Hello,

We supply sealing film and small bench instruments to laboratories. Many customers still press self-adhesive film onto microplates with a hand roller, and get leaks at the edge wells. We want a benchtop roller sealer that does it with one touch. We expect to sell 600 a year. It should leave your works for no more than €600.

It must take plates on the ANSI/SLAS footprint, 127.76 x 85.48 mm: 96-well PCR plates with any skirt, 384-well PCR plates 10.4 mm high and ELISA plates 14.35 mm high. PCR plates of different makes differ by up to 1.5 mm in how high they stand. A filled plate weighs under 0.15 kg. Our film wants about 100 N of rolling force across the plate, adjustable from 60 to 150 N on an ordinary PCR plate, and at least two passes. A plate should be back within 30 s of the touch. Busy labs seal 100 plates a day, for five years.

Bench space is short: at most 530 mm long, 135 mm wide and 160 mm high, without the cord. One person carries it between rooms, so keep it under 8 kg with everything that belongs to it.

It runs on 100 to 240 V through a standard C13 cord, with no separate adapter. Users wear gloves. They must be able to stop a run at once, and see from across the room whether it is ready, busy or in trouble. A finger must not get caught, and spilt sample must not reach the mechanism or the electrics. We will have it assessed to IEC 61010-1.

Please send us a proposal.

Kind regards

**Design reasoning**

**What the film and the clock ask for**

The brief asks for rolling, and that keeps the forces small. If a roller's contact is about 5 mm wide, 100 N over 86 mm gives 0.23 MPa. A platen over 127.76 x 85.48 mm would need about 2.5 kN for the same pressure, and it would trap air.

I plan four passes, with strokes of 200, 140, 140 and 200 mm. At 30 mm/s these take 680 / 30 = 23 s. Three seconds to withdraw the hand bring the cycle to 26 s.

**Move the plate, keep the roller still**

A roller travelling over a fixed plate would carry its springs and its pinch point along an open bench. I move the plate instead. The carrier runs into a hood, where a fixed portal holds the roller, so the pinch point has one place and one guard. The low deck in front leaves the plate free for loading.

**Getting over the plate's ends**

A roller held down by springs would hit the plate's edge and push it. It would also tip a PCR plate, whose support ends 59 mm from the middle while the plate runs on to 64 mm. A second motor could lift the roller, but the price speaks against another drive. Two steel cam strips on the carriage do the lifting.

- The cams raise the roller 3 mm, to 3.3 mm above the carrier. The tallest plate stands 2.7 mm above it.
- The roller comes down between 60 and 54 mm from the middle, depending on plate height.
- A 4 mm wide bearing on each sliding block follows the cam. At the top setting each crest carries 91 N, a contact pressure of a little over 500 MPa. The strips are therefore C45, with crests hardened to 52 HRC.

**A roller that follows the plate**

The roller is 30 mm in diameter and 86 mm long, with 5 mm of silicone on a steel core. It turns in two 688 bearings in brass blocks, which slide in two steel cheeks.

Each spring gives 8.8 N/mm. Compressed from 22.8 to 18.5 mm, the pair holds the roller down with 76 N. A plate 1.5 mm above the carrier lifts it 1.2 mm: 76 + 2 x 8.8 x 1.2 = 97 N. From the lowest plate to the tallest, 0.9 to 2.7 mm, the force runs from 86 to 118 N. Screws in the bridge set it. For 150 N they go in by 3.0 mm, which leaves 3.5 mm of float for the 3 mm cam lift.

The force closes through roller, plate, carriage, rails, base, cheeks and bridge. The shell carries none of it.

**Driving the carrier**

At the top setting the springs press on the cams with 182 N, so a 16 degree slope resists with 182 x tan 16° = 52 N. With friction I estimate 63 N, and I rate the drive at 70 N.

A belt on a 20-tooth, 2 mm pitch pulley has a radius of 6.4 mm and would need 0.45 N m, more than the 0.42 N m of a 40 mm long NEMA 17 motor. A Tr8 x 8 screw at 60% efficiency needs 70 x 8 / (2π x 0.6) = 149 N mm, or 0.15 N m. At 1.2 A the motor should pull out near 0.26 N m, or 120 N. A ball screw would save torque that I don't need and cost more.

The roller stands up to 66.5 mm from the carriage's middle, while the rail blocks sit at 36 mm. The nearer pair carries 182 x 102.5 / 72 = 259 N, or 130 N a block, and the other pair is pulled upward. Miniature profile rails hold both ways and are rated at 3.72 kN.

**Three kinds of plate, two carriers**

96-well PCR plates lie on a lift-out insert with 96 holes, in a block narrow enough to stand inside their skirts. ELISA plates stand on their skirts, so they need a second, flat carrier on the same two dowels. It brings their tops to 12.2 + 14.35 = 26.55 mm, which is 1.55 mm above the level of the first carrier. A 4 mm spacer brings 384-well plates to 26.6 mm. Changing carriers means taking out five screws. Whether that suits labs that use several kinds of plate is still to be asked of the buyer.

**Fingers and spills**

A light flap hangs 30 mm in front of the roller's axis, its edge 6 mm above the carrier. A finger swings it either way. After about 4.5 mm a pin leaves an optical sensor, and a latch cuts the motor's current without help from the firmware. When the carrier is fully in, its front edge stands 10 mm from the roller, too close for a finger to get behind.

A stainless cover lies over the rails and screw. The carriage reaches through it on four stems, in slots 7.2 mm wide. Gutters in the base under the slots drain to the bench. The cover runs back to 4 mm from the motor bracket. Ending 18 mm further forward, it would leave 16 mm of the coupling bare, and the carriage's rear edge would drip on it. Two 5 mm holes near the cover's nose drain into the gutters.

**Materials and processes at 600 a year**

Die-casting tools for a dozen small metal parts would not pay back at this volume and price. Base, risers, carriers and the drive's brackets are milled from 6061. Shelf, partition and drip cover are laser-cut and bent. Cheeks and bridge are S235, milled and nickel-plated. Only the shell and the roller's facing get moulds: the shell is large, has openings on four faces, and gives the product its look.

**Mains, controls and leads**

An inlet with fuse and switch feeds an enclosed 24 V, 50 W supply on a steel shelf above the carrier's path. Below the shelf, mains wires run behind a steel partition, and the shelf and base are earthed. An infrared switch under a dark window needs no bare skin; a touch during a run stops it. A three-colour lamp shows the state. It stands on the hood's top under a domed lens, sealed against spills, because a lamp in a side wall can't be seen from the other side. Two slotted sensors mark the ends of travel. No lead moves with the carriage: those from the nose lie in a groove in the base.

**Building and servicing it**

The base takes supports, cheeks and posts in shallow nests, screwed from below. Then come rails, risers, screw and motor, followed by cover and carriage plate. The roller drops into the open-topped cheeks with its blocks, and springs, bridge and flap close the portal. The wired shelf goes on its posts, then the shell, then the carrier. For service the shell comes off after six screws and two plugs, and with the bridge off the roller lifts out.

**Check against the brief**

- Size: met as drawn, 472 x 119 x 153 mm, lamp and feet included. The tongue and collars named below must still be fitted into what is left.
- Mass: 6.7 kg by estimate, or about 7.2 kg with the second carrier and spacer. The tongue, a longer deck and the cord add to this, so the 8 kg must still be checked on the scales.
- Time and passes: met, 26 s and four passes.
- Force: met at nominal sizes only, 97 N on an ordinary plate and 60 to 150 N by the screws. Both ends are tight: at 150 N only 0.5 mm of float is left over the cams, and at 60 N the spring seats stand 0.1 mm below the bridge. Springs 5% too stiff would get no lower than 61 N. The bridge must sit higher and the seats' spigots be shorter, by amounts to be worked out from the springs' tolerance.
- Plate kinds and the 1.5 mm spread: met, the roller takes 1.8 mm.
- Plate mass: met; 0.15 kg is small beside the rolling force.
- Mains and cord: met, by a C14 inlet and a built-in supply for 100 to 240 V, with 0.7 A of its 2.2 A drawn.
- Stop: a touch on the window cuts the motor's current, but a halt at once isn't shown. Without a brake, the springs can push the carriage down a cam's slope, about 12 mm long. This run-on has to be worked out, and a brake added if the motor and screw don't hold. The switch must also be tried with dark gloves.
- State display: met. The lamp's lens is the highest point of the machine, at 143 + 1.5 + 8.25 = 152.75 mm, so it shows to every side.
- 100 plates a day for five years, about 125,000 cycles at 250 days a year: to be tested, above all the brass nut and the silicone.
- Finger safety and IEC 61010-1: missed so far, and still to be tested. The mouth below the flap stays open while the carrier is in, and a finger there can be crushed between its front edge and the roller when it comes out. The carriage needs a tongue in front, level with the carrier's top and closed down to the cover, that still lies under the flap when the carrier is in, and stays 25 mm (ISO 13854, for a finger) from the end of the deck's opening when it is out. To lie under the flap it has to reach 112 mm from the carriage's middle. With the carriage out, the opening ends 92 mm from that middle, so with 3 mm of overrun the deck has to grow by 112 + 3 + 25 - 92 = 48 mm, of the 530 - 472 = 58 mm left. How the tongue joins the carriage has to be worked out: a gap between it and the plate could draw a finger against the hood's edge, and the carriers must still lift out. The finger notches in the carrier's sides also run into the hood's mouth and can carry a finger against its edge, so they must be reshaped or that edge shielded.
- Spills: missed so far, and still to be tested. Liquid can run down a stem, over the cover's rear end onto the motor's shaft, or past the two holes and over its nose, to the leads and the sensor on the base. The cover needs raised rims round its slots and across both ends, and each stem a collar that overhangs the slot's rim; the height this takes, out of the 160 - 153 = 7 mm left above the lamp, has to be worked out.
- €600: not costed; parts, moulds and assembly have to be priced before release.

Two more points stay open. The film's outer 4 to 10 mm at each end is not rolled, although the end wells are; the buyer has to say whether it may stay loose there. And film that curls more than 3.3 mm above the tallest plate can touch the flap and stop the run. The flap's height can be settled only when we know how far the buyer's film curls.

The model that follows has no tongue, longer deck or collars yet, and its cover still lacks the raised rims. The higher bridge, the shorter spigots and the remedy for the finger notches are missing too. All of these hold up its release.

design.py (build123d, millimetres) builds the pieces and their assembly, and ends with product, the parts list, where each made piece names the folder of its shop programs. Its other words: bodies: what moves as one, the first standing still; joins: how the copies of a body hold; joints: a tree, each at 0 in the pose drawn; holds_by: the pair that keeps a setting, or hand, or load; stops: copies that meet at the end of a range; couples: gears, screws, belts and cables; followers: pushed along until they touch; springs: their two ends; cables: drawn only; order: each copy with the way it comes from, and how far; show: about six seconds of the product at work; beside: lies by the product; in_place: wound, tied or threaded where it sits; carries: the load of its use; yearly: how many are made in a year; spec: the ratings, loads, sizes and flows of such a product; aside: pushed off its place meanwhile; drives: what moves each axis; tools: tool points with their payload; unit: two parts of one bought reducer or screw. Part 1 of 3:

FILE: design.py
"""Benchtop roller sealer for microplates.

A lead screw draws the carrier under a sprung silicone roller, which presses the film onto the plate.
Steel cams on the carriage lift the roller over each end of the plate and set it down where the plate is supported.
A flap in the hood's mouth gives way to a finger in either direction, and cuts the drive as it does.
x runs from the rear of the hood to the nose, y across, z up from the bench.
"""
from functools import cache
from math import asin, atan, cos, degrees, hypot, radians, sqrt, tan

from build123d import *


# Shell
LENGTH, WIDTH, HEIGHT = 472, 119, 143
RIM_Z, DECK_Z, HOOD_X = 2, 53, 281.5  # lower edge, deck, foot of the hood's face
END_LEAN, HOOD_LEAN, EDGE_R, WALL = 5, 14, 7, 3
DRAFT = 0.5  # the upright sides lean in for the mould
OPENING_W, OPENING_END, OPENING_TOP, OPENING_R = 91, 435, 105, 4
LAMP_X, LAMP_Y, LAMP_HOLE = 32, -38, 16.2  # on the hood's top, seen from every side
WINDOW_X, WINDOW_L, WINDOW_W, WINDOW_T, WINDOW_LEDGE, WINDOW_PLAY = 456, 7, 15, 1.5, 1.2, 0.5
LANE_Y = 50  # bosses, posts, cheeks and keepers stand in this lane
BOSS_XS, BOSS_D, BOSS_RIB, INSERT_D, INSERT_L, PILLAR_L = (295, 446), 7.6, 1.8, 4, 6, 25
TOUCH_Y, TOUCH_BOSS_D, TOUCH_BOSS_H, TOUCH_PILOT = 12, 5, 5, 1.8
REAR_SCREW_Y, REAR_SCREW_Z, REAR_SINK_X, REAR_PAD_W, REAR_THREAD = 34, 10, 1.1, 12, 8
INLET_Z, INLET_WINDOW = 73, (55, 38)  # clears the grip of an IEC C13 connector, the fuse drawer and the mains switch
VENT_Z, VENT_H, VENT_W, VENT_PITCH, VENTS = 119, 22, 2.5, 7, 9

# Base
BASE_Z, BASE_T, BASE_X, BASE_END, BASE_W, BASE_R = 6, 8, 4.5, 466, 112, 5
BASE_TOP = BASE_Z + BASE_T
PILLAR_SLOT = (7, 3.5)  # the shell is located at the rear, and may be 1.5 longer or shorter
NEST, NEST_PLAY, NEST_EDGE, RELIEF_D = 1, 0.1, 0.3, 4  # every unit stands in a shallow nest with a lead-in and relieved corners
SEAT_Z = BASE_TOP - NEST
FOOT_XS, FOOT_Y, FOOT_D, FOOT_H, FOOT_SEAT, FOOT_RECESS_D = (28, 450), 36, 15, 8, 2.2, 16
GROOVE_X, GROOVE_Y, GROOVE_W, GROOVE_DEEP = (50, 438), -41, 6, 4
GUTTER_X, GUTTER_Y, GUTTER_W, GUTTER_DEEP, DRAINS = (96, 446), 19.5, 6, 2, 5
KEEPER_XS, KEEPER_L, KEEPER_W, KEEPER_TAIL = (120, 330, 400), 18, 10, 5
BOND_AT = (41, 41)
THIN = 1  # stainless sheet of keepers and flag

# Carrier axis
CARRIER_X, STROKE, OVERRUN = 343, 200, 3
MID_X = CARRIER_X - STROKE / 2
# Miniature profile rails, size 12 with long blocks
RAIL_Y, RAIL_L, RAIL_W, RAIL_H, RAIL_PITCH, RAIL_HOLES, RAIL_SINK = 30, 340, 12, 8, 25, 14, 4.5
RAIL_SEAT_W, RAIL_SEAT_R = 12.5, 3
BLOCK_X, BLOCK_L, BLOCK_STEEL, BLOCK_W, BLOCK_H, BLOCK_GAP, BLOCK_PITCH, BLOCK_DEEP = 36, 45.4, 32.4, 27, 13, 3, 20, 3.5
# NEMA 17 motor, its pocket and bracket
AXIS_Z, MOTOR_X, MOTOR_S, MOTOR_L, MOTOR_PITCH, MOTOR_PILOT, MOTOR_DEEP = 30, 50, 42.3, 40, 31, 22, 4.5
MOTOR_FRONT, MOTOR_REAR, SHAFT_D, SHAFT_L, SHAFT_FLAT = 8, 9, 5, 24, 0.5
POCKET_X, POCKET_W, POCKET_DEEP, POCKET_R = (7, 61), 50, 5.7, 4
MOUNT_T, MOUNT_W, MOUNT_H, MOUNT_WINGS, MOUNT_WING_H, MOUNT_SCREW_Y, MOUNT_SINK, MOUNT_BORE = 8, 43, 42, 70, 15, 29.5, 3.5, 22.1
COUPLING_X, COUPLING_D, COUPLING_L, COUPLING_SCREW = 64, 19, 25, 3.5
# Lead screw Tr8 x 8 with its flanged nut
SCREW_X, SCREW_D, LEAD, TAIL_D, TAIL_L, JOURNAL_D, FLOAT_GAP = 78, 8, 8, 4, 22, 5, 1  # the coupling slides along the tail to free the motor
NUT_D, NUT_T, NUT_BARREL, NUT_L, NUT_PCD, NUT_THREAD = 22, 3.5, 10.2, 15, 16, 8
BRACKET_T, BRACKET_GAP, BRACKET_UP, BRACKET_DOWN, BRACKET_BORE = 16, 1, 11, 14.5, 10.4  # screwed to the near riser, clear of the far one
BRACKET_SCREW_X, BRACKET_SCREW_Z, BRACKET_SINK = 4, 6.5, 6.5
# Screw supports for 625 bearings; the roller's 688 bearings have the same outside
BEARING_D, BEARING_W, BEARING_CLEAR, BEARING_GRIP, LEAD_IN = 16, 5, 13, 0.01, 0.4
SUPPORT_T, SUPPORT_W, SUPPORT_UP = 16, 30, 12
SUPPORT_BOLT, COVER_BOLT, RETAINER_Y = (5, 10.5), (11.5, 9), 11  # from the outer face, and across
RETAINER_T, RETAINER_H = 2, 20
BUFFER_AT, BUFFER_D, BUFFER_L, BUFFER_STEM, BUFFER_GRIP, BUFFER_DEEP = (10.5, -11), 7, 8, 5, 0.5, 5
SUPPORT_X = STROKE / 2 + OVERRUN + BRACKET_T / 2 + BUFFER_L + SUPPORT_T  # outer faces, from the middle of the stroke
# Risers, from the middle of the rail outward
RISER_Z, RISER_L, RISER_H, RISER_IN, RISER_WEB, RISER_OUT, RISER_LEDGE, RISER_LIP = SEAT_Z + BLOCK_H, 118, 15, 14, 6.5, 15, 5, 1.5
STEM_L, STEM_W, STEM_H, STEM_R, STEM_FLOAT = 13, 6, 5, 2.5, 0.5  # two stems of each riser pass the cover and enter the carriage plate
STEM_Y = RAIL_Y - RISER_IN + STEM_W / 2
# Cover under the deck's opening: a tray whose slots are too narrow for a finger
COVER_X, COVER_W, COVER_T, COVER_LIP, COVER_LEG_W, COVER_SLOT_W, COVER_SLOT_END = (62, 443), 90.6, 1.5, 7, 60, 7.2, 4  # it reaches back over the coupling
COVER_DRAIN_X, COVER_DRAIN_D = 434, 5
COVER_Z = AXIS_Z + SUPPORT_UP
# Flag and slotted sensors
FLAG_Z, FLAG_H, FLAG_TIP, FLAG_VANE, FLAG_DROP, FLAG_SCREW_X = 37.5, 6.5, 78, 12, 15.5, 54
SENSOR_Y, SENSOR_PITCH, SENSOR_T, SENSOR_FOOT, SENSOR_H = RAIL_Y + RISER_WEB + THIN / 2, 19, 6, 3, 13
SENSOR_XS = (CARRIER_X - STROKE - FLAG_TIP, CARRIER_X + FLAG_TIP)

# Carriage plate, carrier and well insert
PLATE_Z, PLATE_L, PLATE_T, PLATE_R = RISER_Z + RISER_H + STEM_H, 159, 6, 1
PLATE_SINK = 2.5
CAM_W, CAM_CREST, CAM_DWELL, CAM_ANGLE, CAM_DROP, CAM_LIFT, CAM_R = 5, 63, 66.5, 16, 3.5, 3, 12  # a steel cam strip along each side of the plate
CAM_FOOT_L, CAM_FOOT_W, CAM_FOOT_T, CAM_FOOT_R, CAM_NEST, CAM_BOLT_XS, CAM_SINK = 110, 12, 3, 3.5, 2, (-47, 0, 47), 2  # its foot is let into the underside
DOWEL_X, DOWEL_D, DOWEL_GRIP, DOWEL_L, DOWEL_HOLE, DOWEL_SLOT, DOWEL_DEEP = 45, 4, 0.02, 10, 4.1, 7, 4.5  # ISO 2338 pins
CARRIER_Z, CARRIER_L, CARRIER_W, CARRIER_H, CARRIER_R, CARRIER_EDGE = PLATE_Z + PLATE_T, 119, 76, 25, 6, 0.5
CARRIER_FOOT_L, CARRIER_FOOT_T, CARRIER_FOOT_R, CARRIER_BOLT = 145, 5, 4, (66, 31)
CARRIER_FOOT_EDGE, CARRIER_FOOT_PLAIN = 0.4, 126  # the foot's edge is broken at both ends, as far as a cutter clears the block
CARRIER_WALL, CARRIER_POCKET_R = (2.6, 1.6), 3.2  # ends, sides
NOTCH_TOP, NOTCH_FLOOR, NOTCH_H, NOTCH_DEEP, NOTCH_R, NOTCH_EDGE = 27, 18, 17.5, 6, 2.6, 0.8
WELL_PITCH, WELL_COLUMNS, WELL_ROWS = 9, 12, 8  # ANSI/SLAS 4 well grid
WELL_INSERT_T, WELL_INSERT_PLAY, WELL_INSERT_R, WELL_INSERT_LEAD, WELL_D, WELL_MOUTH = 10, 0.8, 3.5, 0.8, 6.5, 8.2  # it drops in and lifts out at any tilt
TIP_D, TIP_DEEP, GRIP_WELLS = 6, 9.5, 4  # room for the tips of 0.2 ml wells; behind each notch four holes are one slot
# Flat carrier, which takes the carrier's place for plates that stand on their skirt, and its spacer
FLAT_L, FLAT_W, FLAT_R, FLAT_NECK, FLAT_SEAT, FLAT_AT = 133, 89, 4, 9.7, 12.2, (140, 115, 0)
FLAT_POCKET, FLAT_POCKET_R = (128.4, 86.2), 2.2  # ANSI/SLAS 1 footprint, 127.76 x 85.48
FENCE_H, FENCE_EDGE = 9, 0.5
SPACER_T, SPACER_PLAY, SPACER_R, SPACER_HOLE = 4, 0.6, 3, 20

# Roller and portal. At the end of the stroke the carrier's front edge is only 10 from the roller, so no finger gets behind it
ROLLER_X, ROLLER_D, ROLLER_L, ROLLER_GAP, ROLLER_EDGE, FLOAT = 222, 30, 86, 0.3, 0.5, 6.5  # a plate stands 0.9 to 2.7 above the carrier
ROLLER_Z = CARRIER_Z + CARRIER_H + ROLLER_GAP + ROLLER_D / 2
CORE_D, CORE_COLLAR_D, CORE_COLLAR, CORE_JOURNAL_D, CORE_JOURNAL, CORE_EDGE = 20, 10, 2, 8, 6, 0.5
CHEEK_T, CHEEK_FOOT, CHEEK_TOP, CHEEK_H, CHEEK_KNEE, CHEEK_NECK = 8, 90, 46, 113, 45, 75
CHEEK_BOLT_XS, CHEEK_TOOLING, CHEEK_TOOLING_D = (-35, 0, 35), (25, 35), 8
CHEEK_IN = LANE_Y - CHEEK_T / 2
GUIDE_W, GUIDE_R, GUIDE_WEB, GUIDE_SLOT = 24, 3.2, 4, 9  # the web is sized from the cheek's inner face, whatever the plate's thickness
SLIDER_UP, SLIDER_DOWN, SLIDER_R, SLIDER_PLAY, SLIDER_END_PLAY, SLIDER_FLANGE_W, SLIDER_FLANGE = 10.5, 12, 3.5, 0.1, 0.15, 30, 1.5
FOLLOWER_D, FOLLOWER_W, FOLLOWER_RING, FOLLOWER_GAP = 9, 4, 5.5, 1  # 684 bearings on headed pins run on the cams
PIN_D, PIN_L, PIN_HEAD, PIN_GRIP = 4, 13, 0.5, 0.03
FOLLOWER_Y, FOLLOWER_Z = CARRIER_W / 2 + FOLLOWER_GAP, CARRIER_Z - CAM_LIFT + FOLLOWER_D / 2
ARM_D, ARM_COLLAR, ARM_DOWN = 7, 0.5, 6  # each block's arm, which carries the follower
SPRING_Y, SPRING_D, SPRING_WIRE, SPRING_COILS, SPRING_FITTED, SPRING_FREE = 49.2, 11, 1.4, 5, 18.5, 22.8
SPIGOT_D, SPIGOT_H, SEAT_T, SEAT_HOLE, SEAT_DEEP = 7.8, 2.5, 2.5, 5.3, 2.5
SPRING_Z, SEAT_SPIGOT = ROLLER_Z + SLIDER_UP, SPRING_FITTED - SPIGOT_H - FLOAT
BRIDGE_Z, BRIDGE_T, BRIDGE_BOLT_X, BRIDGE_PAD_W, PRELOAD_L = SEAT_Z + CHEEK_H, 6, 17.5, 14, 16

# Nip guard: a flap on a bracket, with a pin that stands in a slotted sensor while it hangs free
GUARD_X, GUARD_DOWN, GUARD_GAP = 30, 19, 6  # its hinge from the roller's axis and the bridge's top; its edge over the carrier
GUARD_T, GUARD_W, GUARD_HEAD, GUARD_R, GUARD_PLAY = 6, 88, 4, 2, 0.5
HORN_Y, HORN_W, HORN_H = 50, 8, 10.5  # a horn at each end meets the cheek, above or below the hinge
PIVOT_D, PIVOT_L, PIVOT_DEEP, PIVOT_HOLE, VANE_D, VANE_L, VANE_DEEP = 3, 10, 6.5, 3.3, 2.5, 12, 4.5  # ISO 2338 pins
HANGER_T, HANGER_X, HANGER_EAR, HANGER_W, HANGER_R, GUARD_BOLT_Y = 2, (9, 34.5), 10.5, 88, 2, 30
LEAD_SLOT, LEAD_SLOT_AT = (6, 18), (28.5, -25)
CLIP_D, CLIP_W, CLIP_T, CLIP_HOLE, CLIP_REACH, CLIP_END = 3, 10, 1.2, 4.4, 9.5, 14.5  # P-clip for the sensor's lead

# Shelf and electrics
POST_XS, POST_FLATS, POST_L, POST_THREAD, POST_NEST_L, POST_NEST_R = (30, 168), 7, 85, 10, 9, 2.2
SHELF_Z, SHELF_X, SHELF_W, SHELF_T, SHELF_BEND, SHELF_DROP, SHELF_R = SEAT_Z + POST_L, (14.5, 197), 108, 2, 2, 46, 4
SHELF_TOP = SHELF_Z + SHELF_T
GROMMET_X, MAINS_X, GROMMET_Y, GROMMET_HOLE, GROMMET_BORE, GROMMET_OD, GROMMET_F = 60, 48, 41, 16, 12, 21, 2
INLET_CUT, INLET_FACE, INLET_T, INLET_BODY, INLET_BACK = (47.5, 27.5), (51.5, 31), 3, 24, 32  # IEC 60320 C14 inlet with fuse and two-pole switch, snapped in on its side
INLET_Y, FUSE_Y, ROCKER_Y, ROCKER_TILT = -13.5, 0.3, 14, 9
EARTH_YS, EARTH_Z, CLINCH_D = (30.5, 43), 62, 4.2  # hole for self-clinching M3 nuts and standoffs
PARTITION_X, PARTITION_Y, PARTITION_T, PARTITION_DROP, PARTITION_FLANGE, PARTITION_BOLT_IN = 62, (-30, 53), 1.5, 44.5, 16, (10, 15)
TIE_BUNDLE, TIE_W, TIE_T, TIE_HEAD = 6.2, 2.5, 1, (5, 4.7, 3.6)
SUPPLY_X, SUPPLY_L, SUPPLY_W, SUPPLY_H, SUPPLY_PITCH, SUPPLY_STEP, TERMINALS, TERMINAL_PITCH = 147, 99, 82, 30, (74, 62), 17, 5, 9.5
BOARD_X, BOARD_L, BOARD_W, BOARD_T, BOARD_R, BOARD_PITCH, BOARD_HOLE, STANDOFF = 55, 66, 54, 1.6, 2, (58, 46), 3.2, 6
BOARD_Z = SHELF_TOP + STANDOFF
XH_PITCH, XH_H, XH_PLUG_H, XH_GRIP = 2.5, 7, 9.8, 0.04  # JST XH connectors
SOCKETS = {"supply": (22, 13, 90, 2), "motor": (28, -7, 90, 4), "lamp": (-28, 8, 90, 4),  # x, y, turn, ways
           "inner": (-18, -22, 0, 3), "outer": (-6, -22, 0, 3), "touch": (6, -22, 0, 3), "guard": (18, -22, 0, 3)}

# ISO metric threads: pitch, clearance hole, counterbore
PITCH, CLEAR, SINK_D = {3: 0.5, 4: 0.7, 5: 0.8}, {3: 3.4, 4: 4.5}, {3: 6}
THREAD_DEEP, REAM_STOCK = {3: 7, 4: 9}, 0.2  # blind tapped holes, reamed holes
FLAT_HEAD = 2.24 * 3  # ISO 10642 M3
UP, DOWN = (Align.CENTER, Align.CENTER, Align.MIN), (Align.CENTER, Align.CENTER, Align.MAX)
TO_X, FROM_X, TO_Y, FROM_Y, FLIP = (0, 90, 0), (0, -90, 0), (-90, 0, 0), (90, 0, 0), (180, 0, 0)  # where local +z points


def slope(angle):
    return tan(radians(angle))


def both(x, y):
    return [(x, -y), (x, y)]


def four(x, y, centre=0):
    return both(centre - x, y) + both(centre + x, y)


def on(z, points, turn=(0, 0, 0)):
    return [Location((x, y, z), turn) for x, y in points]


def box(x0, x1, y0, y1, r=0):
    """The corners (x, y, radius) of a rectangle."""
    return [(x0, y0, r), (x1, y0, r), (x1, y1, r), (x0, y1, r)]


def centred(length, width, r=0, x=0, y=0):
    return box(x - length / 2, x + length / 2, y - width / 2, y + width / 2, r)


def mirrored(half):
    """The corners of an outline from those of its +x half."""
    return half + [(-x, y, r) for x, y, r in reversed(half)]


def outline(corners):
    """Adds a polygon with rounded corners to the sketch at hand."""
    with BuildSketch(mode=Mode.PRIVATE) as shape:
        Polygon(*[c[:2] for c in corners], align=None)
        for x, y, r in corners:
            if r:
                fillet(shape.vertices().sort_by_distance((x, y, 0))[0], r)
    add(shape.sketch)


def bore(d, depth):
    """A flat-bottomed hole down from each location at hand."""
    Cylinder(d / 2, depth, align=DOWN, mode=Mode.SUBTRACT)


def mouth(d, edge):
    """A lead-in chamfer of 45 degrees on a hole."""
    Cone(d / 2, d / 2 + edge, edge, align=DOWN, mode=Mode.SUBTRACT)


def tapped(d, depth=None):
    """A blind thread, with its core hole two pitches deeper."""
    depth = depth or THREAD_DEEP[d]
    bore(d, depth)
    bore(d - PITCH[d], depth + 2 * PITCH[d])


def pin_seat(d, depth):
    """A blind reamed hole for a pressed pin, a little deeper than the pin goes in."""
    bore(d - DOWEL_GRIP, depth + 1)


def lead_in(corners, z, edge):
    """The wedge that a chamfer of 45 degrees takes off the rim of a pocket."""
    with BuildPart() as wedge:
        with BuildSketch(Plane.XY.offset(z - edge)):
            outline(corners)
        with BuildSketch(Plane.XY.offset(z)):
            outline(corners)
            offset(amount=edge, kind=Kind.INTERSECTION)
        loft(ruled=True)
    return wedge.part


WELLS = [((i - (WELL_COLUMNS - 1) / 2) * WELL_PITCH, (j - (WELL_ROWS - 1) / 2) * WELL_PITCH) for j in range(WELL_ROWS) for i in range(WELL_COLUMNS)]

# ---------------------------------------------------------------- shell
BOSSES = [p for x in BOSS_XS for p in both(x, LANE_Y)]
DECK_UNDER, BOSS_Z = DECK_Z - WALL, BASE_TOP + PILLAR_L


def side_y(z, inset=0):
    return WIDTH / 2 - inset - (z - RIM_Z) * slope(DRAFT)


def end_x(z, inset=0):
    return inset / cos(radians(END_LEAN)) + (z - RIM_Z) * slope(END_LEAN)


def hood_x(z, inset=0):
    return HOOD_X - inset / cos(radians(HOOD_LEAN)) - (z - DECK_Z) * slope(HOOD_LEAN)


@cache
def shell_body(inset):
    """The stepped body: the outside of the shell, or with inset the room in it."""
    top, deck = HEIGHT - inset, DECK_Z - inset
    with BuildPart() as body:
        with BuildSketch(Plane.XZ):
            Polygon((end_x(RIM_Z, inset), RIM_Z), (LENGTH - end_x(RIM_Z, inset), RIM_Z), (LENGTH - end_x(deck, inset), deck),
                    (hood_x(deck, inset), deck), (hood_x(top, inset), top), (end_x(top, inset), top), align=None)
        extrude(amount=WIDTH, both=True)
        with BuildSketch(Plane.YZ):
            outline(mirrored([(side_y(0, inset), 0, 0), (side_y(2 * top, inset), 2 * top, 0)]))
        extrude(amount=LENGTH, mode=Mode.INTERSECT)
        fillet([e for e in body.edges() if e.center().Z > RIM_Z + 1 and abs(e.center().X - hood_x(deck, inset)) > 1], EDGE_R - inset)
    return body.part


def shell_opening():
    """The mouth in the hood's face and the long opening in the deck."""
    low, back = DECK_UNDER - EDGE_R, hood_x(HEIGHT, EDGE_R)
    with BuildPart() as opening:
        with BuildSketch(Plane.YZ.offset(back)):
            outline(mirrored([(OPENING_W / 2 + (DECK_Z - low) * slope(DRAFT), low, 0),
                              (OPENING_W / 2 - (OPENING_TOP - DECK_Z) * slope(DRAFT), OPENING_TOP, OPENING_R)]))
        extrude(amount=OPENING_END - back)
        fillet(opening.edges().filter_by(GeomType.LINE).group_by(Axis.X)[-1].filter_by(lambda e: abs(e.center().Y) > OPENING_W / 2 - 1), OPENING_R - 0.5)
    return opening.part


def shell_bosses():
    """Screw bosses with their ribs, the touch module's bosses and the pads behind the rear screws."""
    with BuildPart() as bosses:
        with BuildSketch(Plane.XY.offset(BOSS_Z)):
            with Locations(*BOSSES):
                Circle(BOSS_D / 2)
        extrude(amount=DECK_UNDER + 1 - BOSS_Z, taper=-DRAFT)
        with BuildSketch(Plane.XY.offset(BOSS_Z)):
            for x, y in BOSSES:
                with Locations((x, y * (1 + 5 / LANE_Y))):
                    Rectangle(BOSS_RIB, 4)
        extrude(amount=DECK_UNDER - 1 - BOSS_Z, taper=-DRAFT)
        with Locations(*on(DECK_UNDER - TOUCH_BOSS_H, both(WINDOW_X, TOUCH_Y))):
            Cone(TOUCH_BOSS_D / 2, TOUCH_BOSS_D / 2 + 0.1, TOUCH_BOSS_H + 1, align=UP)
        with BuildSketch(Plane.XY.offset(RIM_Z)):
            with Locations(*both(BASE_X - (BASE_TOP - RIM_Z) * slope(DRAFT) - 1, REAR_SCREW_Y)):
                Rectangle(2, REAR_PAD_W)
        extrude(amount=2 * (BASE_TOP - RIM_Z), taper=-DRAFT)
    return bosses.part


def shell_pins():
    """Holes for the M3 inserts, and pilots for the touch module's screws."""
    with BuildPart() as pins:
        with Locations(*on(BOSS_Z, BOSSES)):
            Cylinder(INSERT_D / 2, DECK_UNDER - BOSS_Z - 1, align=UP)
        with Locations(*on(DECK_UNDER - TOUCH_BOSS_H, both(WINDOW_X, TOUCH_Y))):
            Cylinder(TOUCH_PILOT / 2, TOUCH_BOSS_H + 0.6, align=UP)
    return pins.part


def shell_window():
    """The recess for the dark window, and the aperture under it."""
    with BuildPart() as recess:
        with BuildSketch(Plane.XY.offset(DECK_Z - WINDOW_T)):
            outline(centred(WINDOW_L, WINDOW_W, 0.5, WINDOW_X))
        extrude(amount=WINDOW_T)
        with BuildSketch(Plane.XY.offset(DECK_UNDER)):
            outline(centred(WINDOW_L - 2 * WINDOW_LEDGE, WINDOW_W - 2 * WINDOW_LEDGE, 0.5, WINDOW_X))
        extrude(amount=WALL)
    return recess.part


def shell_lamp_hole(reach=0):
    with BuildPart() as hole:
        with Locations((LAMP_X, LAMP_Y, HEIGHT - 2 * WALL)):
            Cylinder(LAMP_HOLE / 2, 2 * WALL + reach, align=UP)
    return hole.part


def shell_rear_holes():
    """Inlet window, vent slots and two countersunk holes in the rear wall."""
    with BuildPart() as holes:
        with BuildSketch(Plane.YZ):
            outline(centred(*INLET_WINDOW, 3, y=INLET_Z))
            with Locations((0, VENT_Z)):
                with GridLocations(VENT_PITCH, 0, VENTS, 1):
                    SlotOverall(VENT_H, VENT_W, rotation=90)
        extrude(amount=end_x(HEIGHT, EDGE_R))
        with Locations(*[Location((REAR_SINK_X, y, REAR_SCREW_Z), TO_X) for y in (-REAR_SCREW_Y, REAR_SCREW_Y)]):
            Cylinder(CLEAR[3] / 2, BASE_X, align=UP)
            Cone(FLAT_HEAD / 2, CLEAR[3] / 2, (FLAT_HEAD - CLEAR[3]) / 2, align=UP)
            Cylinder(FLAT_HEAD / 2, REAR_SINK_X, align=DOWN)
    return holes.part


def make_shell():
    with BuildPart() as shell:
        add(shell_body(0))
        add(shell_body(WALL), mode=Mode.SUBTRACT)
        add(shell_bosses())
        for cut in (shell_pins(), shell_opening(), shell_window(), shell_lamp_hole(), shell_rear_holes()):
            add(cut, mode=Mode.SUBTRACT)
    return shell.part


def make_window():
    with BuildPart() as window:
        with BuildSketch():
            RectangleRounded(WINDOW_L - WINDOW_PLAY, WINDOW_W - WINDOW_PLAY, 0.5)
        extrude(amount=WINDOW_T)
    return window.part


# ---------------------------------------------------------------- base
FEET = [p for x in FOOT_XS for p in both(x, FOOT_Y)]
POSTS = [p for x in POST_XS for p in both(x, LANE_Y)]
KEEPERS = [(x, -LANE_Y) for x in KEEPER_XS]
RAIL_BOLTS = [(MID_X + (k - (RAIL_HOLES - 1) / 2) * RAIL_PITCH, y) for y in (-RAIL_Y, RAIL_Y) for k in range(RAIL_HOLES)]
SENSOR_BOLTS = [(x, SENSOR_Y + s * SENSOR_PITCH / 2) for x in SENSOR_XS for s in (-1, 1)]
DRIVE_BOLTS = both(MOTOR_X + MOUNT_T / 2, MOUNT_SCREW_Y) + four(SUPPORT_X - SUPPORT_BOLT[0], SUPPORT_BOLT[1], MID_X)
CHEEK_BOLTS = [p for x in CHEEK_BOLT_XS for p in both(ROLLER_X + x, LANE_Y)]
BASE_OUTLINE = box(BASE_X, BASE_END, -BASE_W / 2, BASE_W / 2, BASE_R)
MOTOR_POCKET = box(*POCKET_X, -POCKET_W / 2, POCKET_W / 2, POCKET_R)
RAIL_SEATS = [centred(RAIL_L + 2 * RAIL_SEAT_R, RAIL_SEAT_W, RAIL_SEAT_R, x, y)  # both rails are screwed down against their inner shoulders
              for x, y in both(MID_X, RAIL_Y + (RAIL_SEAT_W - RAIL_W) / 2)]
POST_NESTS = [centred(POST_NEST_L, POST_FLATS + NEST_PLAY, POST_NEST_R, x, y) for x, y in POSTS]  # they hold the posts by their flats
PILLAR_SLOTS = [centred(*PILLAR_SLOT, 1.6, x, y) for x, y in BOSSES]
DRAIN_HOLES = [p for k in range(DRAINS) for p in both(GUTTER_X[0] + k * (GUTTER_X[1] - GUTTER_X[0]) / (DRAINS - 1), GUTTER_Y)]
NESTS = [centred(MOUNT_T + NEST_PLAY, MOUNT_WINGS + NEST_PLAY, x=MOTOR_X + MOUNT_T / 2),
         *[centred(SUPPORT_T + NEST_PLAY, SUPPORT_W + NEST_PLAY, x=MID_X + s * (SUPPORT_X - SUPPORT_T / 2)) for s in (-1, 1)],
         *[centred(CHEEK_FOOT + 2 * NEST_PLAY, 2 * CHEEK_T + NEST_PLAY, x=ROLLER_X, y=s * (CHEEK_IN + CHEEK_T)) for s in (-1, 1)]]
RELIEFS = [(x, y) for nest in NESTS for x, y, _ in nest if abs(y) < BASE_W / 2]


def make_base():
    top = Plane.XY.offset(BASE_T)
    with BuildPart() as base:
        with BuildSketch():
            outline(BASE_OUTLINE)
        extrude(amount=BASE_T)
        with BuildSketch(top):
            for seat in RAIL_SEATS + NESTS + POST_NESTS:
                outline(seat)
            with Locations(*RELIEFS):
                Circle(RELIEF_D / 2)
        extrude(amount=-NEST, mode=Mode.SUBTRACT)
        for seat in RAIL_SEATS + NESTS + POST_NESTS:
            add(lead_in(seat, BASE_T, NEST_EDGE), mode=Mode.SUBTRACT)
        with BuildSketch(top):
            outline(MOTOR_POCKET)
        extrude(amount=-POCKET_DEEP, mode=Mode.SUBTRACT)
        with BuildSketch(top):  # cable groove
            with Locations((sum(GROOVE_X) / 2, GROOVE_Y)):
                SlotCenterToCenter(GROOVE_X[1] - GROOVE_X[0], GROOVE_W)
        extrude(amount=-GROOVE_DEEP, mode=Mode.SUBTRACT)
        with BuildSketch(top):  # a gutter under each slot of the cover, drained to the bench
            with Locations(*both(sum(GUTTER_X) / 2, GUTTER_Y)):
                SlotCenterToCenter(GUTTER_X[1] - GUTTER_X[0], GUTTER_W)
        extrude(amount=-GUTTER_DEEP, mode=Mode.SUBTRACT)
        with Locations(*on(BASE_T, RAIL_BOLTS + SENSOR_BOLTS + KEEPERS + FEET)):
            bore(3, BASE_T)
        with Locations(*on(BASE_T, DRIVE_BOLTS + CHEEK_BOLTS + POSTS + DRAIN_HOLES)):
            bore(CLEAR[4], BASE_T)
        with BuildSketch():
            for slot in PILLAR_SLOTS:
                outline(slot)
        extrude(amount=BASE_T, mode=Mode.SUBTRACT)
        with Locations((*BOND_AT, BASE_T)):  # M4 earth screw, on a spot kept free of anodising
            bore(4, BASE_T)
        with Locations(*on(0, FEET, FLIP)):
            bore(FOOT_RECESS_D, FOOT_H - BASE_Z)
        with Locations(*on(REAR_SCREW_Z - BASE_Z, both(BASE_X, REAR_SCREW_Y), FROM_X)):
            tapped(3, REAR_THREAD)
    return base.part


def make_cable_keeper():
    with BuildPart() as keeper:
        with BuildSketch():
            outline(box(-KEEPER_W / 2, KEEPER_W / 2, -KEEPER_TAIL, KEEPER_L - KEEPER_TAIL, 2))
            Circle(CLEAR[3] / 2, mode=Mode.SUBTRACT)
        extrude(amount=THIN)
    return keeper.part


# ---------------------------------------------------------------- drive
AXIS_H = AXIS_Z - SEAT_Z
MOTOR_BOLTS = four(MOTOR_PITCH / 2, MOTOR_PITCH / 2)
NUT_BOLTS = [(NUT_PCD / 2, 0), (0, NUT_PCD / 2), (-NUT_PCD / 2, 0), (0, -NUT_PCD / 2)]
MOUNT_OUTLINE = mirrored([(MOUNT_W / 2, -MOUNT_H / 2, 0), (MOUNT_W / 2, -AXIS_H, 3.2), (MOUNT_WINGS / 2, -AXIS_H, 0), (MOUNT_WINGS / 2, MOUNT_WING_H - AXIS_H, 2),
                          (MOUNT_W / 2, MOUNT_WING_H - AXIS_H, 4), (MOUNT_W / 2, MOUNT_H / 2, 4)])
SUPPORT_OUTLINE = box(-SUPPORT_W / 2, SUPPORT_W / 2, -AXIS_H, SUPPORT_UP)
BRACKET_SIDE = RISER_IN - RAIL_Y
BRACKET_OUTLINE = box(BRACKET_SIDE, -BRACKET_SIDE - BRACKET_GAP, -BRACKET_DOWN, BRACKET_UP, 1)
COVER_BOLTS = four(SUPPORT_X - COVER_BOLT[0], COVER_BOLT[1], MID_X)
COVER_SLOT_L = STROKE + STEM_L + 2 * (OVERRUN + BLOCK_X + COVER_SLOT_END)
COVER_DROP, COVER_FLOOR_END = COVER_Z - BASE_TOP, COVER_X[1] - 2 * COVER_T


def across(x, points, turn):
    return [Location((x, y, z), turn) for y, z in points]


def make_motor_bracket():
    with BuildPart() as bracket:
        with BuildSketch(Plane.YZ):
            outline(MOUNT_OUTLINE)
        extrude(amount=MOUNT_T)
        with Locations(Location((0, 0, 0), FROM_X)):  # NEMA 17 face: pilot 22, four M3 on a 31 square
            bore(MOUNT_BORE, MOUNT_T)
            mouth(MOUNT_BORE, LEAD_IN)
        with Locations(*across(MOUNT_T, MOTOR_BOLTS, TO_X)):
            bore(CLEAR[3], MOUNT_T)
            bore(SINK_D[3], MOUNT_SINK)
        with Locations(*on(-AXIS_H, both(MOUNT_T / 2, MOUNT_SCREW_Y), FLIP)):
            tapped(4)
    return bracket.part


def make_screw_support():
    with BuildPart() as support:
        with BuildSketch(Plane.YZ):
            outline(SUPPORT_OUTLINE)
        extrude(amount=SUPPORT_T)
        with Locations(Location((0, 0, 0), FROM_X)):  # H7 seat for a 625 bearing
            bore(BEARING_CLEAR, SUPPORT_T)
            bore(BEARING_D, BEARING_W)
            mouth(BEARING_D, LEAD_IN)
        with Locations(*on(0, both(0, RETAINER_Y), FROM_X)):
            tapped(3)
        with Locations(*across(SUPPORT_T, [BUFFER_AT], TO_X)):
            bore(BUFFER_STEM, BUFFER_DEEP)
        with Locations(*on(-AXIS_H, both(*SUPPORT_BOLT), FLIP)):
            tapped(4)
        with Locations(*on(SUPPORT_UP, both(*COVER_BOLT))):
            tapped(3)
    return support.part


def make_bearing_retainer():
    with BuildPart() as retainer:
        with BuildSketch():
            RectangleRounded(RETAINER_H, SUPPORT_W, 4)
            Circle(BEARING_CLEAR / 2, mode=Mode.SUBTRACT)
            with Locations(*both(0, RETAINER_Y)):
                Circle(CLEAR[3] / 2, mode=Mode.SUBTRACT)
        extrude(amount=RETAINER_T)
    return retainer.part


def make_nut_bracket():
    with BuildPart() as bracket:
        with BuildSketch(Plane.YZ):
            outline(BRACKET_OUTLINE)
        extrude(amount=BRACKET_T / 2, both=True)
        with Locations(Location((BRACKET_T / 2, 0, 0), TO_X)):  # Tr8 flanged nut: barrel 10.2, four M3 on a 16 circle
            bore(BRACKET_BORE, BRACKET_T)
            mouth(BRACKET_BORE, LEAD_IN)
        with Locations(*across(BRACKET_T / 2, NUT_BOLTS, TO_X)):
            tapped(3, NUT_THREAD)
        with Locations(*on(BRACKET_SCREW_Z, [(x, BRACKET_SIDE) for x in (-BRACKET_SCREW_X, BRACKET_SCREW_X)], FROM_Y)):
            tapped(3)
    return bracket.part


def cover_holes():
    with BuildSketch() as holes:
        with Locations(*both(MID_X, STEM_Y)):
            SlotOverall(COVER_SLOT_L, COVER_SLOT_W)
        with Locations(*both(COVER_DRAIN_X, GUTTER_Y)):  # drains at the nose, over the gutters
            Circle(COVER_DRAIN_D / 2)
        with Locations(*COVER_BOLTS):
            Circle(CLEAR[3] / 2)
    return holes.sketch


def make_drip_cover():
    """Its lips reach up under the deck, and a leg at the nose stands on the base. Its origin is in the underside."""
    t, side, end = COVER_T, COVER_W / 2, COVER_X[1]
    with BuildPart() as cover:
        with BuildSketch(Plane.YZ.offset(COVER_X[0])):
            outline(mirrored([(side, 0, 2 * t), (side, COVER_LIP, 0), (side - t, COVER_LIP, 0), (side - t, t, t)]))
        extrude(amount=COVER_FLOOR_END - COVER_X[0])
        with BuildSketch(Plane.XZ):
            outline([(COVER_FLOOR_END - t, 0, 0), (end - t, 0, t), (end - t, -COVER_DROP, 0), (end, -COVER_DROP, 0), (end, t, 2 * t), (COVER_FLOOR_END - t, t, 0)])
        extrude(amount=COVER_LEG_W / 2, both=True)
        extrude(cover_holes(), amount=t, mode=Mode.SUBTRACT)
    return cover.part


# ---------------------------------------------------------------- carriage
RISER_BOLTS = [p for x in (-BLOCK_X, BLOCK_X) for p in four(BLOCK_PITCH / 2, BLOCK_PITCH / 2, x)]
RISER_TAPS = [(x, STEM_Y - RAIL_Y) for x in (-BLOCK_X, BLOCK_X)]
STEMS, STEM_TOP = [centred(STEM_L, STEM_W, STEM_R, x, y) for x, y in RISER_TAPS], RISER_H + STEM_H + NEST
RISER_CROSS = [(x, RISER_WEB, AXIS_Z + BRACKET_SCREW_Z - RISER_Z) for x in (-BRACKET_SCREW_X, BRACKET_SCREW_X)]
RISER_FLAG = [(x, RISER_WEB, FLAG_Z - RISER_Z) for x in (-FLAG_SCREW_X, FLAG_SCREW_X)]
PLATE_W, PLATE_BOLTS = CARRIER_W, four(BLOCK_X, STEM_Y)
# The near riser locates the plate; the far one is free across until its screws are tight, so the rails alone set the gauge.
STEM_NESTS = [centred(STEM_L + 2 * NEST_PLAY, STEM_W + (NEST_PLAY if y < 0 else 2 * STEM_FLOAT), STEM_R, x, y) for x, y in PLATE_BOLTS]
CAM_UNDER = CAM_NEST - CAM_FOOT_T
CAM = mirrored([(PLATE_L / 2, CAM_UNDER, 0), (PLATE_L / 2, PLATE_T - CAM_DROP, 0), (CAM_DWELL, PLATE_T, CAM_R), (CAM_CREST, PLATE_T, CAM_R),
                (CAM_CREST - CAM_DROP / slope(CAM_ANGLE), PLATE_T - CAM_DROP, CAM_R)])
CAM_PLAN = mirrored([(CAM_FOOT_L / 2, -CAM_FOOT_W, CAM_FOOT_R), (CAM_FOOT_L / 2, 0, CAM_FOOT_R), (PLATE_L / 2, 0, 0), (PLATE_L / 2, CAM_W, 0)])
CAM_TAPS = [(x, -CAM_FOOT_W / 2) for x in CAM_BOLT_XS]
CAM_BOLTS = [p for x, y in CAM_TAPS for p in both(x, PLATE_W / 2 + y)]
CAM_NEST_X, CAM_NEST_Y = CAM_FOOT_L / 2 + NEST_PLAY, PLATE_W / 2 - CAM_FOOT_W - NEST_PLAY
CAM_NESTS = [mirrored([(CAM_NEST_X, s * CAM_NEST_Y, CAM_FOOT_R), (CAM_NEST_X, s * PLATE_W / 2, CAM_FOOT_R),  # open to the side
                       (CAM_NEST_X + 2 * CAM_FOOT_R, s * PLATE_W / 2, 0), (CAM_NEST_X + 2 * CAM_FOOT_R, s * (PLATE_W / 2 + CAM_FOOT_W), 0)]) for s in (-1, 1)]
DOWELS = [(-DOWEL_X, 0), (DOWEL_X, 0)]
DOWEL_SLOT_OUTLINE = centred(DOWEL_SLOT, DOWEL_HOLE, DOWEL_D / 2, DOWEL_X)
CARRIER_BOLTS = four(*CARRIER_BOLT) + [(-CARRIER_BOLT[0], 0)]
POCKET_SIZE = (CARRIER_L - 2 * CARRIER_WALL[0], CARRIER_W - 2 * CARRIER_WALL[1])
GRIP_SLOTS, GRIP_L = both(0, (WELL_ROWS - 1) * WELL_PITCH / 2), (GRIP_WELLS - 1) * WELL_PITCH
WELL_INSERT_OUTLINE = centred(POCKET_SIZE[0] - WELL_INSERT_PLAY, POCKET_SIZE[1] - WELL_INSERT_PLAY, WELL_INSERT_R)
FLAT_OUTLINE, FLAT_POCKET_OUTLINE = centred(FLAT_L, FLAT_W, FLAT_R), centred(*FLAT_POCKET, FLAT_POCKET_R)


def notch_outline(grow=0, over=4):
    """The finger notch in a side face, grown outward and run on past the top."""
    lean = (NOTCH_TOP - NOTCH_FLOOR) / 2 / NOTCH_H
    half = lambda z: NOTCH_TOP / 2 - (CARRIER_H - z) * lean + grow * sqrt(1 + lean ** 2)
    floor, top = CARRIER_H - NOTCH_H - grow, CARRIER_H + over
    return mirrored([(half(floor), floor, NOTCH_R + grow), (half(top), top, 0)])


def dowel_seats():
    """A hole and a slot in a carrier's underside, which slip over the dowels."""
    with BuildPart() as seats:
        with BuildSketch():
            outline(DOWEL_SLOT_OUTLINE)
            with Locations(DOWELS[0]):
                Circle(DOWEL_HOLE / 2)
        extrude(amount=DOWEL_DEEP)
        with Locations(DOWELS[0]):
            Cylinder(DOWEL_HOLE / 2 - 0.1, DOWEL_DEEP + 0.6, align=UP)
    return seats.part


def make_riser():
    with BuildPart() as riser:
        with BuildSketch(Plane.YZ):  # the lip lies against the blocks' sides
            Polygon((-RISER_IN, 0), (BLOCK_W / 2, 0), (BLOCK_W / 2, -RISER_LIP), (RISER_OUT, -RISER_LIP), (RISER_OUT, RISER_LEDGE),
                    (RISER_WEB, RISER_LEDGE), (RISER_WEB, RISER_H), (-RISER_IN, RISER_H), align=None)
        extrude(amount=RISER_L / 2, both=True)
        with Locations(*on(RISER_H, RISER_BOLTS)):
            bore(CLEAR[3], RISER_H)
            bore(SINK_D[3], RISER_H - RISER_LEDGE)
        with BuildSketch(Plane.XY.offset(RISER_H)):
            for stem in STEMS:
                outline(stem)
        extrude(amount=STEM_TOP - RISER_H)
        chamfer(riser.edges().group_by(Axis.Z)[-1], NEST_EDGE)
        with Locations(*on(STEM_TOP, RISER_TAPS)):
            tapped(3)
        with Locations(*[Location(p, TO_Y) for p in RISER_CROSS]):
            bore(CLEAR[3], RISER_WEB + RISER_IN)
            bore(SINK_D[3], BRACKET_SINK)
        with Locations(*[Location(p, TO_Y) for p in RISER_FLAG]):
            tapped(3)
    return riser.part


def make_flag():  # a vane at each end dips into a slotted sensor
    with BuildPart() as flag:
        with BuildSketch():
            outline(mirrored([(FLAG_TIP - FLAG_VANE, -FLAG_H / 2, 2), (FLAG_TIP - FLAG_VANE, -FLAG_DROP, 1), (FLAG_TIP, -FLAG_DROP, 1), (FLAG_TIP, FLAG_H / 2, 2)]))
            with Locations((-FLAG_SCREW_X, 0), (FLAG_SCREW_X, 0)):
                Circle(CLEAR[3] / 2, mode=Mode.SUBTRACT)
        extrude(amount=THIN)
    return flag.part


def make_cam_strip():
    """It holds the roller 3.3 above the carrier, 0.6 clear of the tallest plate's edge, and sets it down between 60 and 54 from the middle.
    Its crests are hardened to 52 HRC, and bear 530 MPa at the top setting. Its origin is in the carriage plate's lower edge."""
    with BuildPart() as strip:
        with BuildSketch(Plane.XZ):
            outline(CAM)
        extrude(amount=-CAM_W)
        with BuildSketch(Plane.XY.offset(CAM_UNDER)):
            outline(CAM_PLAN)
        extrude(amount=CAM_FOOT_T)
        with Locations(*on(CAM_NEST, CAM_TAPS)):
            bore(3, CAM_FOOT_T)
    return strip.part


def make_carriage_plate():
    with BuildPart() as plate:
        with BuildSketch():
            RectangleRounded(PLATE_L, PLATE_W, PLATE_R)
        extrude(amount=PLATE_T)
        for nests, deep in ((STEM_NESTS, NEST), (CAM_NESTS, CAM_NEST)):
            with BuildSketch():
                for nest in nests:
                    outline(nest)
            extrude(amount=deep, dir=(0, 0, 1), mode=Mode.SUBTRACT)
        with Locations(*on(PLATE_T, CAM_BOLTS)):
            bore(CLEAR[3], PLATE_T)
            bore(SINK_D[3], CAM_SINK)
        with Locations(*on(PLATE_T, PLATE_BOLTS)):
            bore(CLEAR[3], PLATE_T)
            bore(SINK_D[3], PLATE_SINK)
        with Locations(*on(PLATE_T, CARRIER_BOLTS)):
            bore(4, PLATE_T)
        with Locations(*on(PLATE_T, DOWELS)):
            bore(DOWEL_D - DOWEL_GRIP, PLATE_T)
    return plate.part


def make_carrier():
    """A frame inside the plate's skirt. 96-well PCR plates of every skirt lie on the insert, located by their wells."""
    with BuildPart() as carrier:
        with BuildSketch():
            RectangleRounded(CARRIER_FOOT_L, CARRIER_W, CARRIER_FOOT_R)
        extrude(amount=CARRIER_FOOT_T)
        chamfer(carrier.edges().group_by(Axis.Z)[-1], CARRIER_FOOT_EDGE)
        Box(CARRIER_FOOT_PLAIN, CARRIER_W, CARRIER_FOOT_T, align=UP)
        with BuildSketch():
            RectangleRounded(CARRIER_L, CARRIER_W, CARRIER_R)
        extrude(amount=CARRIER_H)
        chamfer(carrier.edges().group_by(Axis.Z)[-1], CARRIER_EDGE)
        with BuildSketch(Plane.XY.offset(CARRIER_H)):
            RectangleRounded(*POCKET_SIZE, CARRIER_POCKET_R)
        extrude(amount=-WELL_INSERT_T, mode=Mode.SUBTRACT)
        with Locations(*on(CARRIER_H - WELL_INSERT_T, WELLS)):
            bore(TIP_D, TIP_DEEP)
        with BuildSketch(Plane.XY.offset(CARRIER_H - WELL_INSERT_T)):
            with Locations(*GRIP_SLOTS):
                SlotCenterToCenter(GRIP_L, TIP_D)
        extrude(amount=-TIP_DEEP, mode=Mode.SUBTRACT)
        for normal in (-1, 1):  # finger notches, which reach under the insert
            face = Plane(origin=(0, normal * CARRIER_W / 2, 0), x_dir=(-normal, 0, 0), z_dir=(0, normal, 0))
            with BuildSketch(face):
                outline(notch_outline())
            extrude(amount=-NOTCH_DEEP, mode=Mode.SUBTRACT)
            with BuildSketch(face):
                outline(notch_outline(NOTCH_EDGE))
            with BuildSketch(face.offset(-NOTCH_EDGE)):
                outline(notch_outline())
            loft(ruled=True, mode=Mode.SUBTRACT)
        with Locations(*on(CARRIER_FOOT_T, CARRIER_BOLTS)):
            bore(CLEAR[4], CARRIER_FOOT_T)
        add(dowel_seats(), mode=Mode.SUBTRACT)
    return carrier.part


def make_well_insert():
    with BuildPart() as insert:
        with BuildSketch():
            outline(WELL_INSERT_OUTLINE)
        extrude(amount=WELL_INSERT_T)
        chamfer(insert.edges().group_by(Axis.Z)[0], WELL_INSERT_LEAD)
        with Locations(*on(WELL_INSERT_T, WELLS)):
            CounterSinkHole(WELL_D / 2, WELL_MOUTH / 2, counter_sink_angle=90)
    return insert.part


def make_flat_carrier():
    """An ELISA plate, 14.35 high (ANSI/SLAS 2), stands on its skirt, with its top 1.55 above the carrier's level, and is gripped above the fence.
    The fence is unbroken and already in the hood's mouth when the carrier is out, so no edge of it passes the shell; a finger on it swings the nip guard."""
    top = FLAT_SEAT + FENCE_H
    with BuildPart() as carrier:
        with BuildSketch():
            outline(FLAT_OUTLINE)
        extrude(amount=top)
        with Locations(*on(0, both(0, (FLAT_W + CARRIER_W) / 4))):  # room for the followers
            Box(FLAT_L, (FLAT_W - CARRIER_W) / 2, FLAT_NECK, align=UP, mode=Mode.SUBTRACT)
        with BuildSketch(Plane.XY.offset(FLAT_SEAT)):
            outline(FLAT_POCKET_OUTLINE)
        extrude(amount=FENCE_H, mode=Mode.SUBTRACT)
        add(lead_in(FLAT_POCKET_OUTLINE, top, FENCE_EDGE), mode=Mode.SUBTRACT)
        add(dowel_seats(), mode=Mode.SUBTRACT)
    return carrier.part

def make_spacer_plate():
    """Laid in the flat carrier, it brings a 384-well PCR plate, 10.4 high, to the same level."""
    with BuildPart() as spacer:
        with BuildSketch():
            RectangleRounded(FLAT_POCKET[0] - SPACER_PLAY, FLAT_POCKET[1] - SPACER_PLAY, SPACER_R)
            Circle(SPACER_HOLE / 2, mode=Mode.SUBTRACT)
        extrude(amount=SPACER_T)
    return spacer.part


# ---------------------------------------------------------------- roller and portal
ARM_Y, ARM_Z = FOLLOWER_Y + FOLLOWER_W - CHEEK_IN, FOLLOWER_Z - ROLLER_Z  # the end of a block's arm
GUIDE_SILL, GUIDE_FLOOR = ROLLER_Z - SLIDER_DOWN - SLIDER_R - SEAT_Z, FOLLOWER_Z - ARM_DOWN - SEAT_Z
GUIDE_POCKET = box(-GUIDE_W / 2, GUIDE_W / 2, GUIDE_FLOOR, GUIDE_SILL + 2 * GUIDE_R, GUIDE_R)
CHEEK_TOOLING_HOLES = [(-CHEEK_TOOLING[0], CHEEK_TOOLING[1]), CHEEK_TOOLING]
BRIDGE_BOLTS = four(BRIDGE_BOLT_X, LANE_Y)
BRIDGE_OUTLINE = centred(CHEEK_TOP, 2 * (CHEEK_IN + CHEEK_T), 2)
BRIDGE_PAD_L = 2 * CHEEK_IN - NEST_PLAY
GUARD_Z = BRIDGE_Z + BRIDGE_T - GUARD_DOWN
GUARD_DROP = GUARD_Z - (CARRIER_Z + CARRIER_H + GUARD_GAP)
GUARD_OUTLINE = mirrored([(GUARD_W / 2, -GUARD_DROP, GUARD_R), (GUARD_W / 2, -HORN_H, GUARD_R), (HORN_Y, -HORN_H, GUARD_R), (HORN_Y, HORN_H, GUARD_R),
                          (HORN_Y - HORN_W, HORN_H, GUARD_R), (HORN_Y - HORN_W, GUARD_HEAD, GUARD_R)])
GUARD_SWING = degrees(asin((GUARD_X - CHEEK_TOP / 2) / hypot(HORN_H, GUARD_T / 2)) - atan(GUARD_T / 2 / HORN_H))
GUARD_BOLTS = both((CHEEK_TOP - BRIDGE_PAD_W) / 2, GUARD_BOLT_Y)
CLIP_BOLT, TRIP_BOLTS = (-GUARD_BOLTS[0][0], -GUARD_BOLT_Y), both(GUARD_X, SENSOR_PITCH / 2)
EAR_X, EAR_Y, EAR_DROP = HANGER_X[1] - HANGER_EAR, HORN_Y + GUARD_PLAY, GUARD_DOWN + HANGER_EAR / 2
SLIDER_BODY, SLIDER_RIM = [box(-w / 2, w / 2, ARM_Z - ARM_DOWN, SLIDER_UP, SLIDER_R) for w in (GUIDE_W - SLIDER_PLAY, SLIDER_FLANGE_W)]
SLIDER_TAIL_Y = GUIDE_WEB + SLIDER_END_PLAY
SLIDER_SEAT, CORE_END = ROLLER_L / 2 + CORE_COLLAR + BEARING_W - CHEEK_IN, ROLLER_L / 2 + CORE_COLLAR + CORE_JOURNAL


def guide_outline(stock=0):
    """One side of a cheek's window, which is open at the top so that the roller lifts out, and of the slot under it for the block's arm."""
    return [(GUIDE_W / 2 - stock, CHEEK_H + stock, 0), (GUIDE_W / 2 - stock, GUIDE_SILL + stock, GUIDE_R),
            (GUIDE_SLOT / 2 - stock, GUIDE_SILL + stock, 0), (GUIDE_SLOT / 2 - stock, FOLLOWER_Z - GUIDE_SLOT / 2 - SEAT_Z + stock, GUIDE_R)]


def cheek_outline(stock=0):
    side = [(CHEEK_FOOT / 2 + stock, -stock, 0), (CHEEK_FOOT / 2 + stock, CHEEK_KNEE, 10), (CHEEK_TOP / 2 + stock, CHEEK_NECK, 10), (CHEEK_TOP / 2 + stock, CHEEK_H + stock, 0)]
    return mirrored(side + guide_outline(stock))


def make_cheek():
    with BuildPart() as cheek:
        with BuildSketch(Plane.XZ):
            outline(cheek_outline())
            with Locations(*CHEEK_TOOLING_HOLES):
                Circle(CHEEK_TOOLING_D / 2, mode=Mode.SUBTRACT)
        extrude(amount=CHEEK_T / 2, both=True)
        with BuildSketch(Plane.XZ.offset(CHEEK_T / 2 - GUIDE_WEB)):  # the block's tail runs outside the web, and rests on this pocket's floor
            outline(GUIDE_POCKET)
        extrude(amount=-CHEEK_T, mode=Mode.SUBTRACT)
        with Locations(*on(0, [(x, 0) for x in CHEEK_BOLT_XS], FLIP)):
            tapped(4)
        with Locations(*on(CHEEK_H, [(-BRIDGE_BOLT_X, 0), (BRIDGE_BOLT_X, 0)])):
            tapped(4)
    return cheek.part


def make_bridge():
    with BuildPart() as bridge:
        with BuildSketch():
            outline(BRIDGE_OUTLINE)
        extrude(amount=BRIDGE_T)
        with BuildSketch():  # two pads that space the cheeks
            with GridLocations(CHEEK_TOP - BRIDGE_PAD_W, 0, 2, 1):
                Rectangle(BRIDGE_PAD_W, BRIDGE_PAD_L)
        extrude(amount=-NEST)
        with Locations(*on(BRIDGE_T, BRIDGE_BOLTS)):
            bore(CLEAR[4], BRIDGE_T)
        with Locations(*on(BRIDGE_T, both(0, SPRING_Y))):
            bore(5, BRIDGE_T)
        with Locations(*on(BRIDGE_T, GUARD_BOLTS + [CLIP_BOLT])):
            bore(4, BRIDGE_T + NEST)
    return bridge.part


def make_nip_guard():
    """It hangs plumb on its hinge, its origin, and a touch swings it in or out. After 4.5 at its edge the drive is cut, and it can give 12."""
    with BuildPart() as guard:
        with BuildSketch(Plane.YZ):
            outline(GUARD_OUTLINE)
        extrude(amount=GUARD_T / 2, both=True)
        with Locations(Location((0, HORN_Y, 0), TO_Y), Location((0, -HORN_Y, 0), FROM_Y)):
            pin_seat(PIVOT_D, PIVOT_DEEP)
        with Locations((0, 0, GUARD_HEAD)):
            pin_seat(VANE_D, VANE_DEEP)
    return guard.part


def hanger_plan(reach):
    """The guard bracket's top, with its arms run out to reach."""
    half = [(HANGER_X[0], HANGER_W / 2, HANGER_R), (EAR_X, HANGER_W / 2, HANGER_R), (EAR_X, *reach), (HANGER_X[1], *reach)]
    with BuildSketch() as plan:
        outline(half + [(x, -y, r) for x, y, r in reversed(half)])
        with Locations(*GUARD_BOLTS):
            Circle(CLEAR[4] / 2, mode=Mode.SUBTRACT)
        with Locations(LEAD_SLOT_AT):
            SlotOverall(LEAD_SLOT[1], LEAD_SLOT[0], rotation=90, mode=Mode.SUBTRACT)
    return plan.sketch


def make_guard_bracket():
    """The nip guard hangs between its ears, under the sensor. Its origin is in the bridge's top, over the roller."""
    t = HANGER_T
    with BuildPart() as bracket:
        with BuildSketch(Plane.YZ.offset(EAR_X)):
            outline(mirrored([(EAR_Y + t, t, 2 * t), (EAR_Y + t, -EAR_DROP, 0), (EAR_Y, -EAR_DROP, 0), (EAR_Y, 0, t)]))
            Rectangle(2 * (EAR_Y - t), 2 * t, mode=Mode.SUBTRACT)
        extrude(amount=HANGER_EAR, dir=(1, 0, 0))
        fillet(bracket.edges().filter_by(Axis.Y).group_by(Axis.Z)[0], HANGER_R)
        extrude(hanger_plan((EAR_Y - t, 0)), amount=t, dir=(0, 0, 1))
        with Locations(Location((GUARD_X, 0, -GUARD_DOWN), TO_Y)):
            Hole(PIVOT_HOLE / 2)
        with Locations(*on(t, TRIP_BOLTS)):
            bore(3, t)
    return bracket.part


def make_sliding_block():
    """Its origin is on the roller's axis, in the cheek's inner face."""
    with BuildPart() as block:
        with BuildSketch(Plane.XZ.offset(SLIDER_END_PLAY)):
            outline(SLIDER_BODY)
        extrude(amount=CHEEK_T + SLIDER_END_PLAY, dir=(0, 1, 0))
        with BuildSketch(Plane.XZ.offset(SLIDER_END_PLAY)):
            outline(SLIDER_RIM)
        extrude(amount=SLIDER_FLANGE - SLIDER_END_PLAY, dir=(0, -1, 0))
        with Locations((0, SLIDER_TAIL_Y, -SLIDER_DOWN)):  # under the bearing only the outer half runs on, as a tail
            Box(SLIDER_FLANGE_W, CHEEK_T, CHEEK_H, align=(Align.CENTER, Align.MAX, Align.MAX), mode=Mode.SUBTRACT)
        with Locations(Location((0, SLIDER_TAIL_Y, ARM_Z), FROM_Y)):  # the arm; its collar touches the follower's inner ring only
            Cylinder(ARM_D / 2, SLIDER_TAIL_Y - ARM_Y - ARM_COLLAR, align=UP)
            Cylinder(FOLLOWER_RING / 2, SLIDER_TAIL_Y - ARM_Y, align=UP)
        with Locations(Location((0, ARM_Y, ARM_Z), FROM_Y)):
            bore(PIN_D - PIN_GRIP, CHEEK_T - ARM_Y)
        with Locations((0, SPRING_Y - CHEEK_IN, SLIDER_UP)):
            Cylinder(SPIGOT_D / 2, SPIGOT_H, align=UP)
        with Locations(Location((0, -SLIDER_FLANGE, 0), FROM_Y)):  # N7 seat for a 688 bearing
            bore(BEARING_CLEAR, SLIDER_FLANGE + CHEEK_T)
            bore(BEARING_D - BEARING_GRIP, SLIDER_FLANGE + SLIDER_SEAT)
            mouth(BEARING_D, LEAD_IN)
    return block.part


def make_follower_pin():
    """Pressed into the block's arm until its head holds the follower's inner ring."""
    with BuildPart() as pin:
        Cylinder(PIN_D / 2, PIN_L, align=UP)
        chamfer(pin.edges().group_by(Axis.Z)[-1], LEAD_IN)
        Cylinder(FOLLOWER_RING / 2, PIN_HEAD, align=DOWN)
    return pin.part


def make_roller_core():
    with BuildPart() as core:
        Cylinder(CORE_D / 2, ROLLER_L)
        Cylinder(CORE_COLLAR_D / 2, ROLLER_L + 2 * CORE_COLLAR)
        Cylinder(CORE_JOURNAL_D / 2, 2 * CORE_END)  # h6 journals for 688 bearings
        ends = core.edges().filter_by(GeomType.CIRCLE).group_by(Axis.Z)
        chamfer(ends[0] + ends[-1], CORE_EDGE)
    return core.part


def make_roller_facing():
    """Its tread has no seam, and runs true to the journals within 0.05."""
    with BuildPart() as facing:
        Cylinder(ROLLER_D / 2, ROLLER_L)
        chamfer(facing.edges().filter_by(GeomType.CIRCLE), ROLLER_EDGE)
        Cylinder(CORE_D / 2, ROLLER_L, mode=Mode.SUBTRACT)
    return facing.part
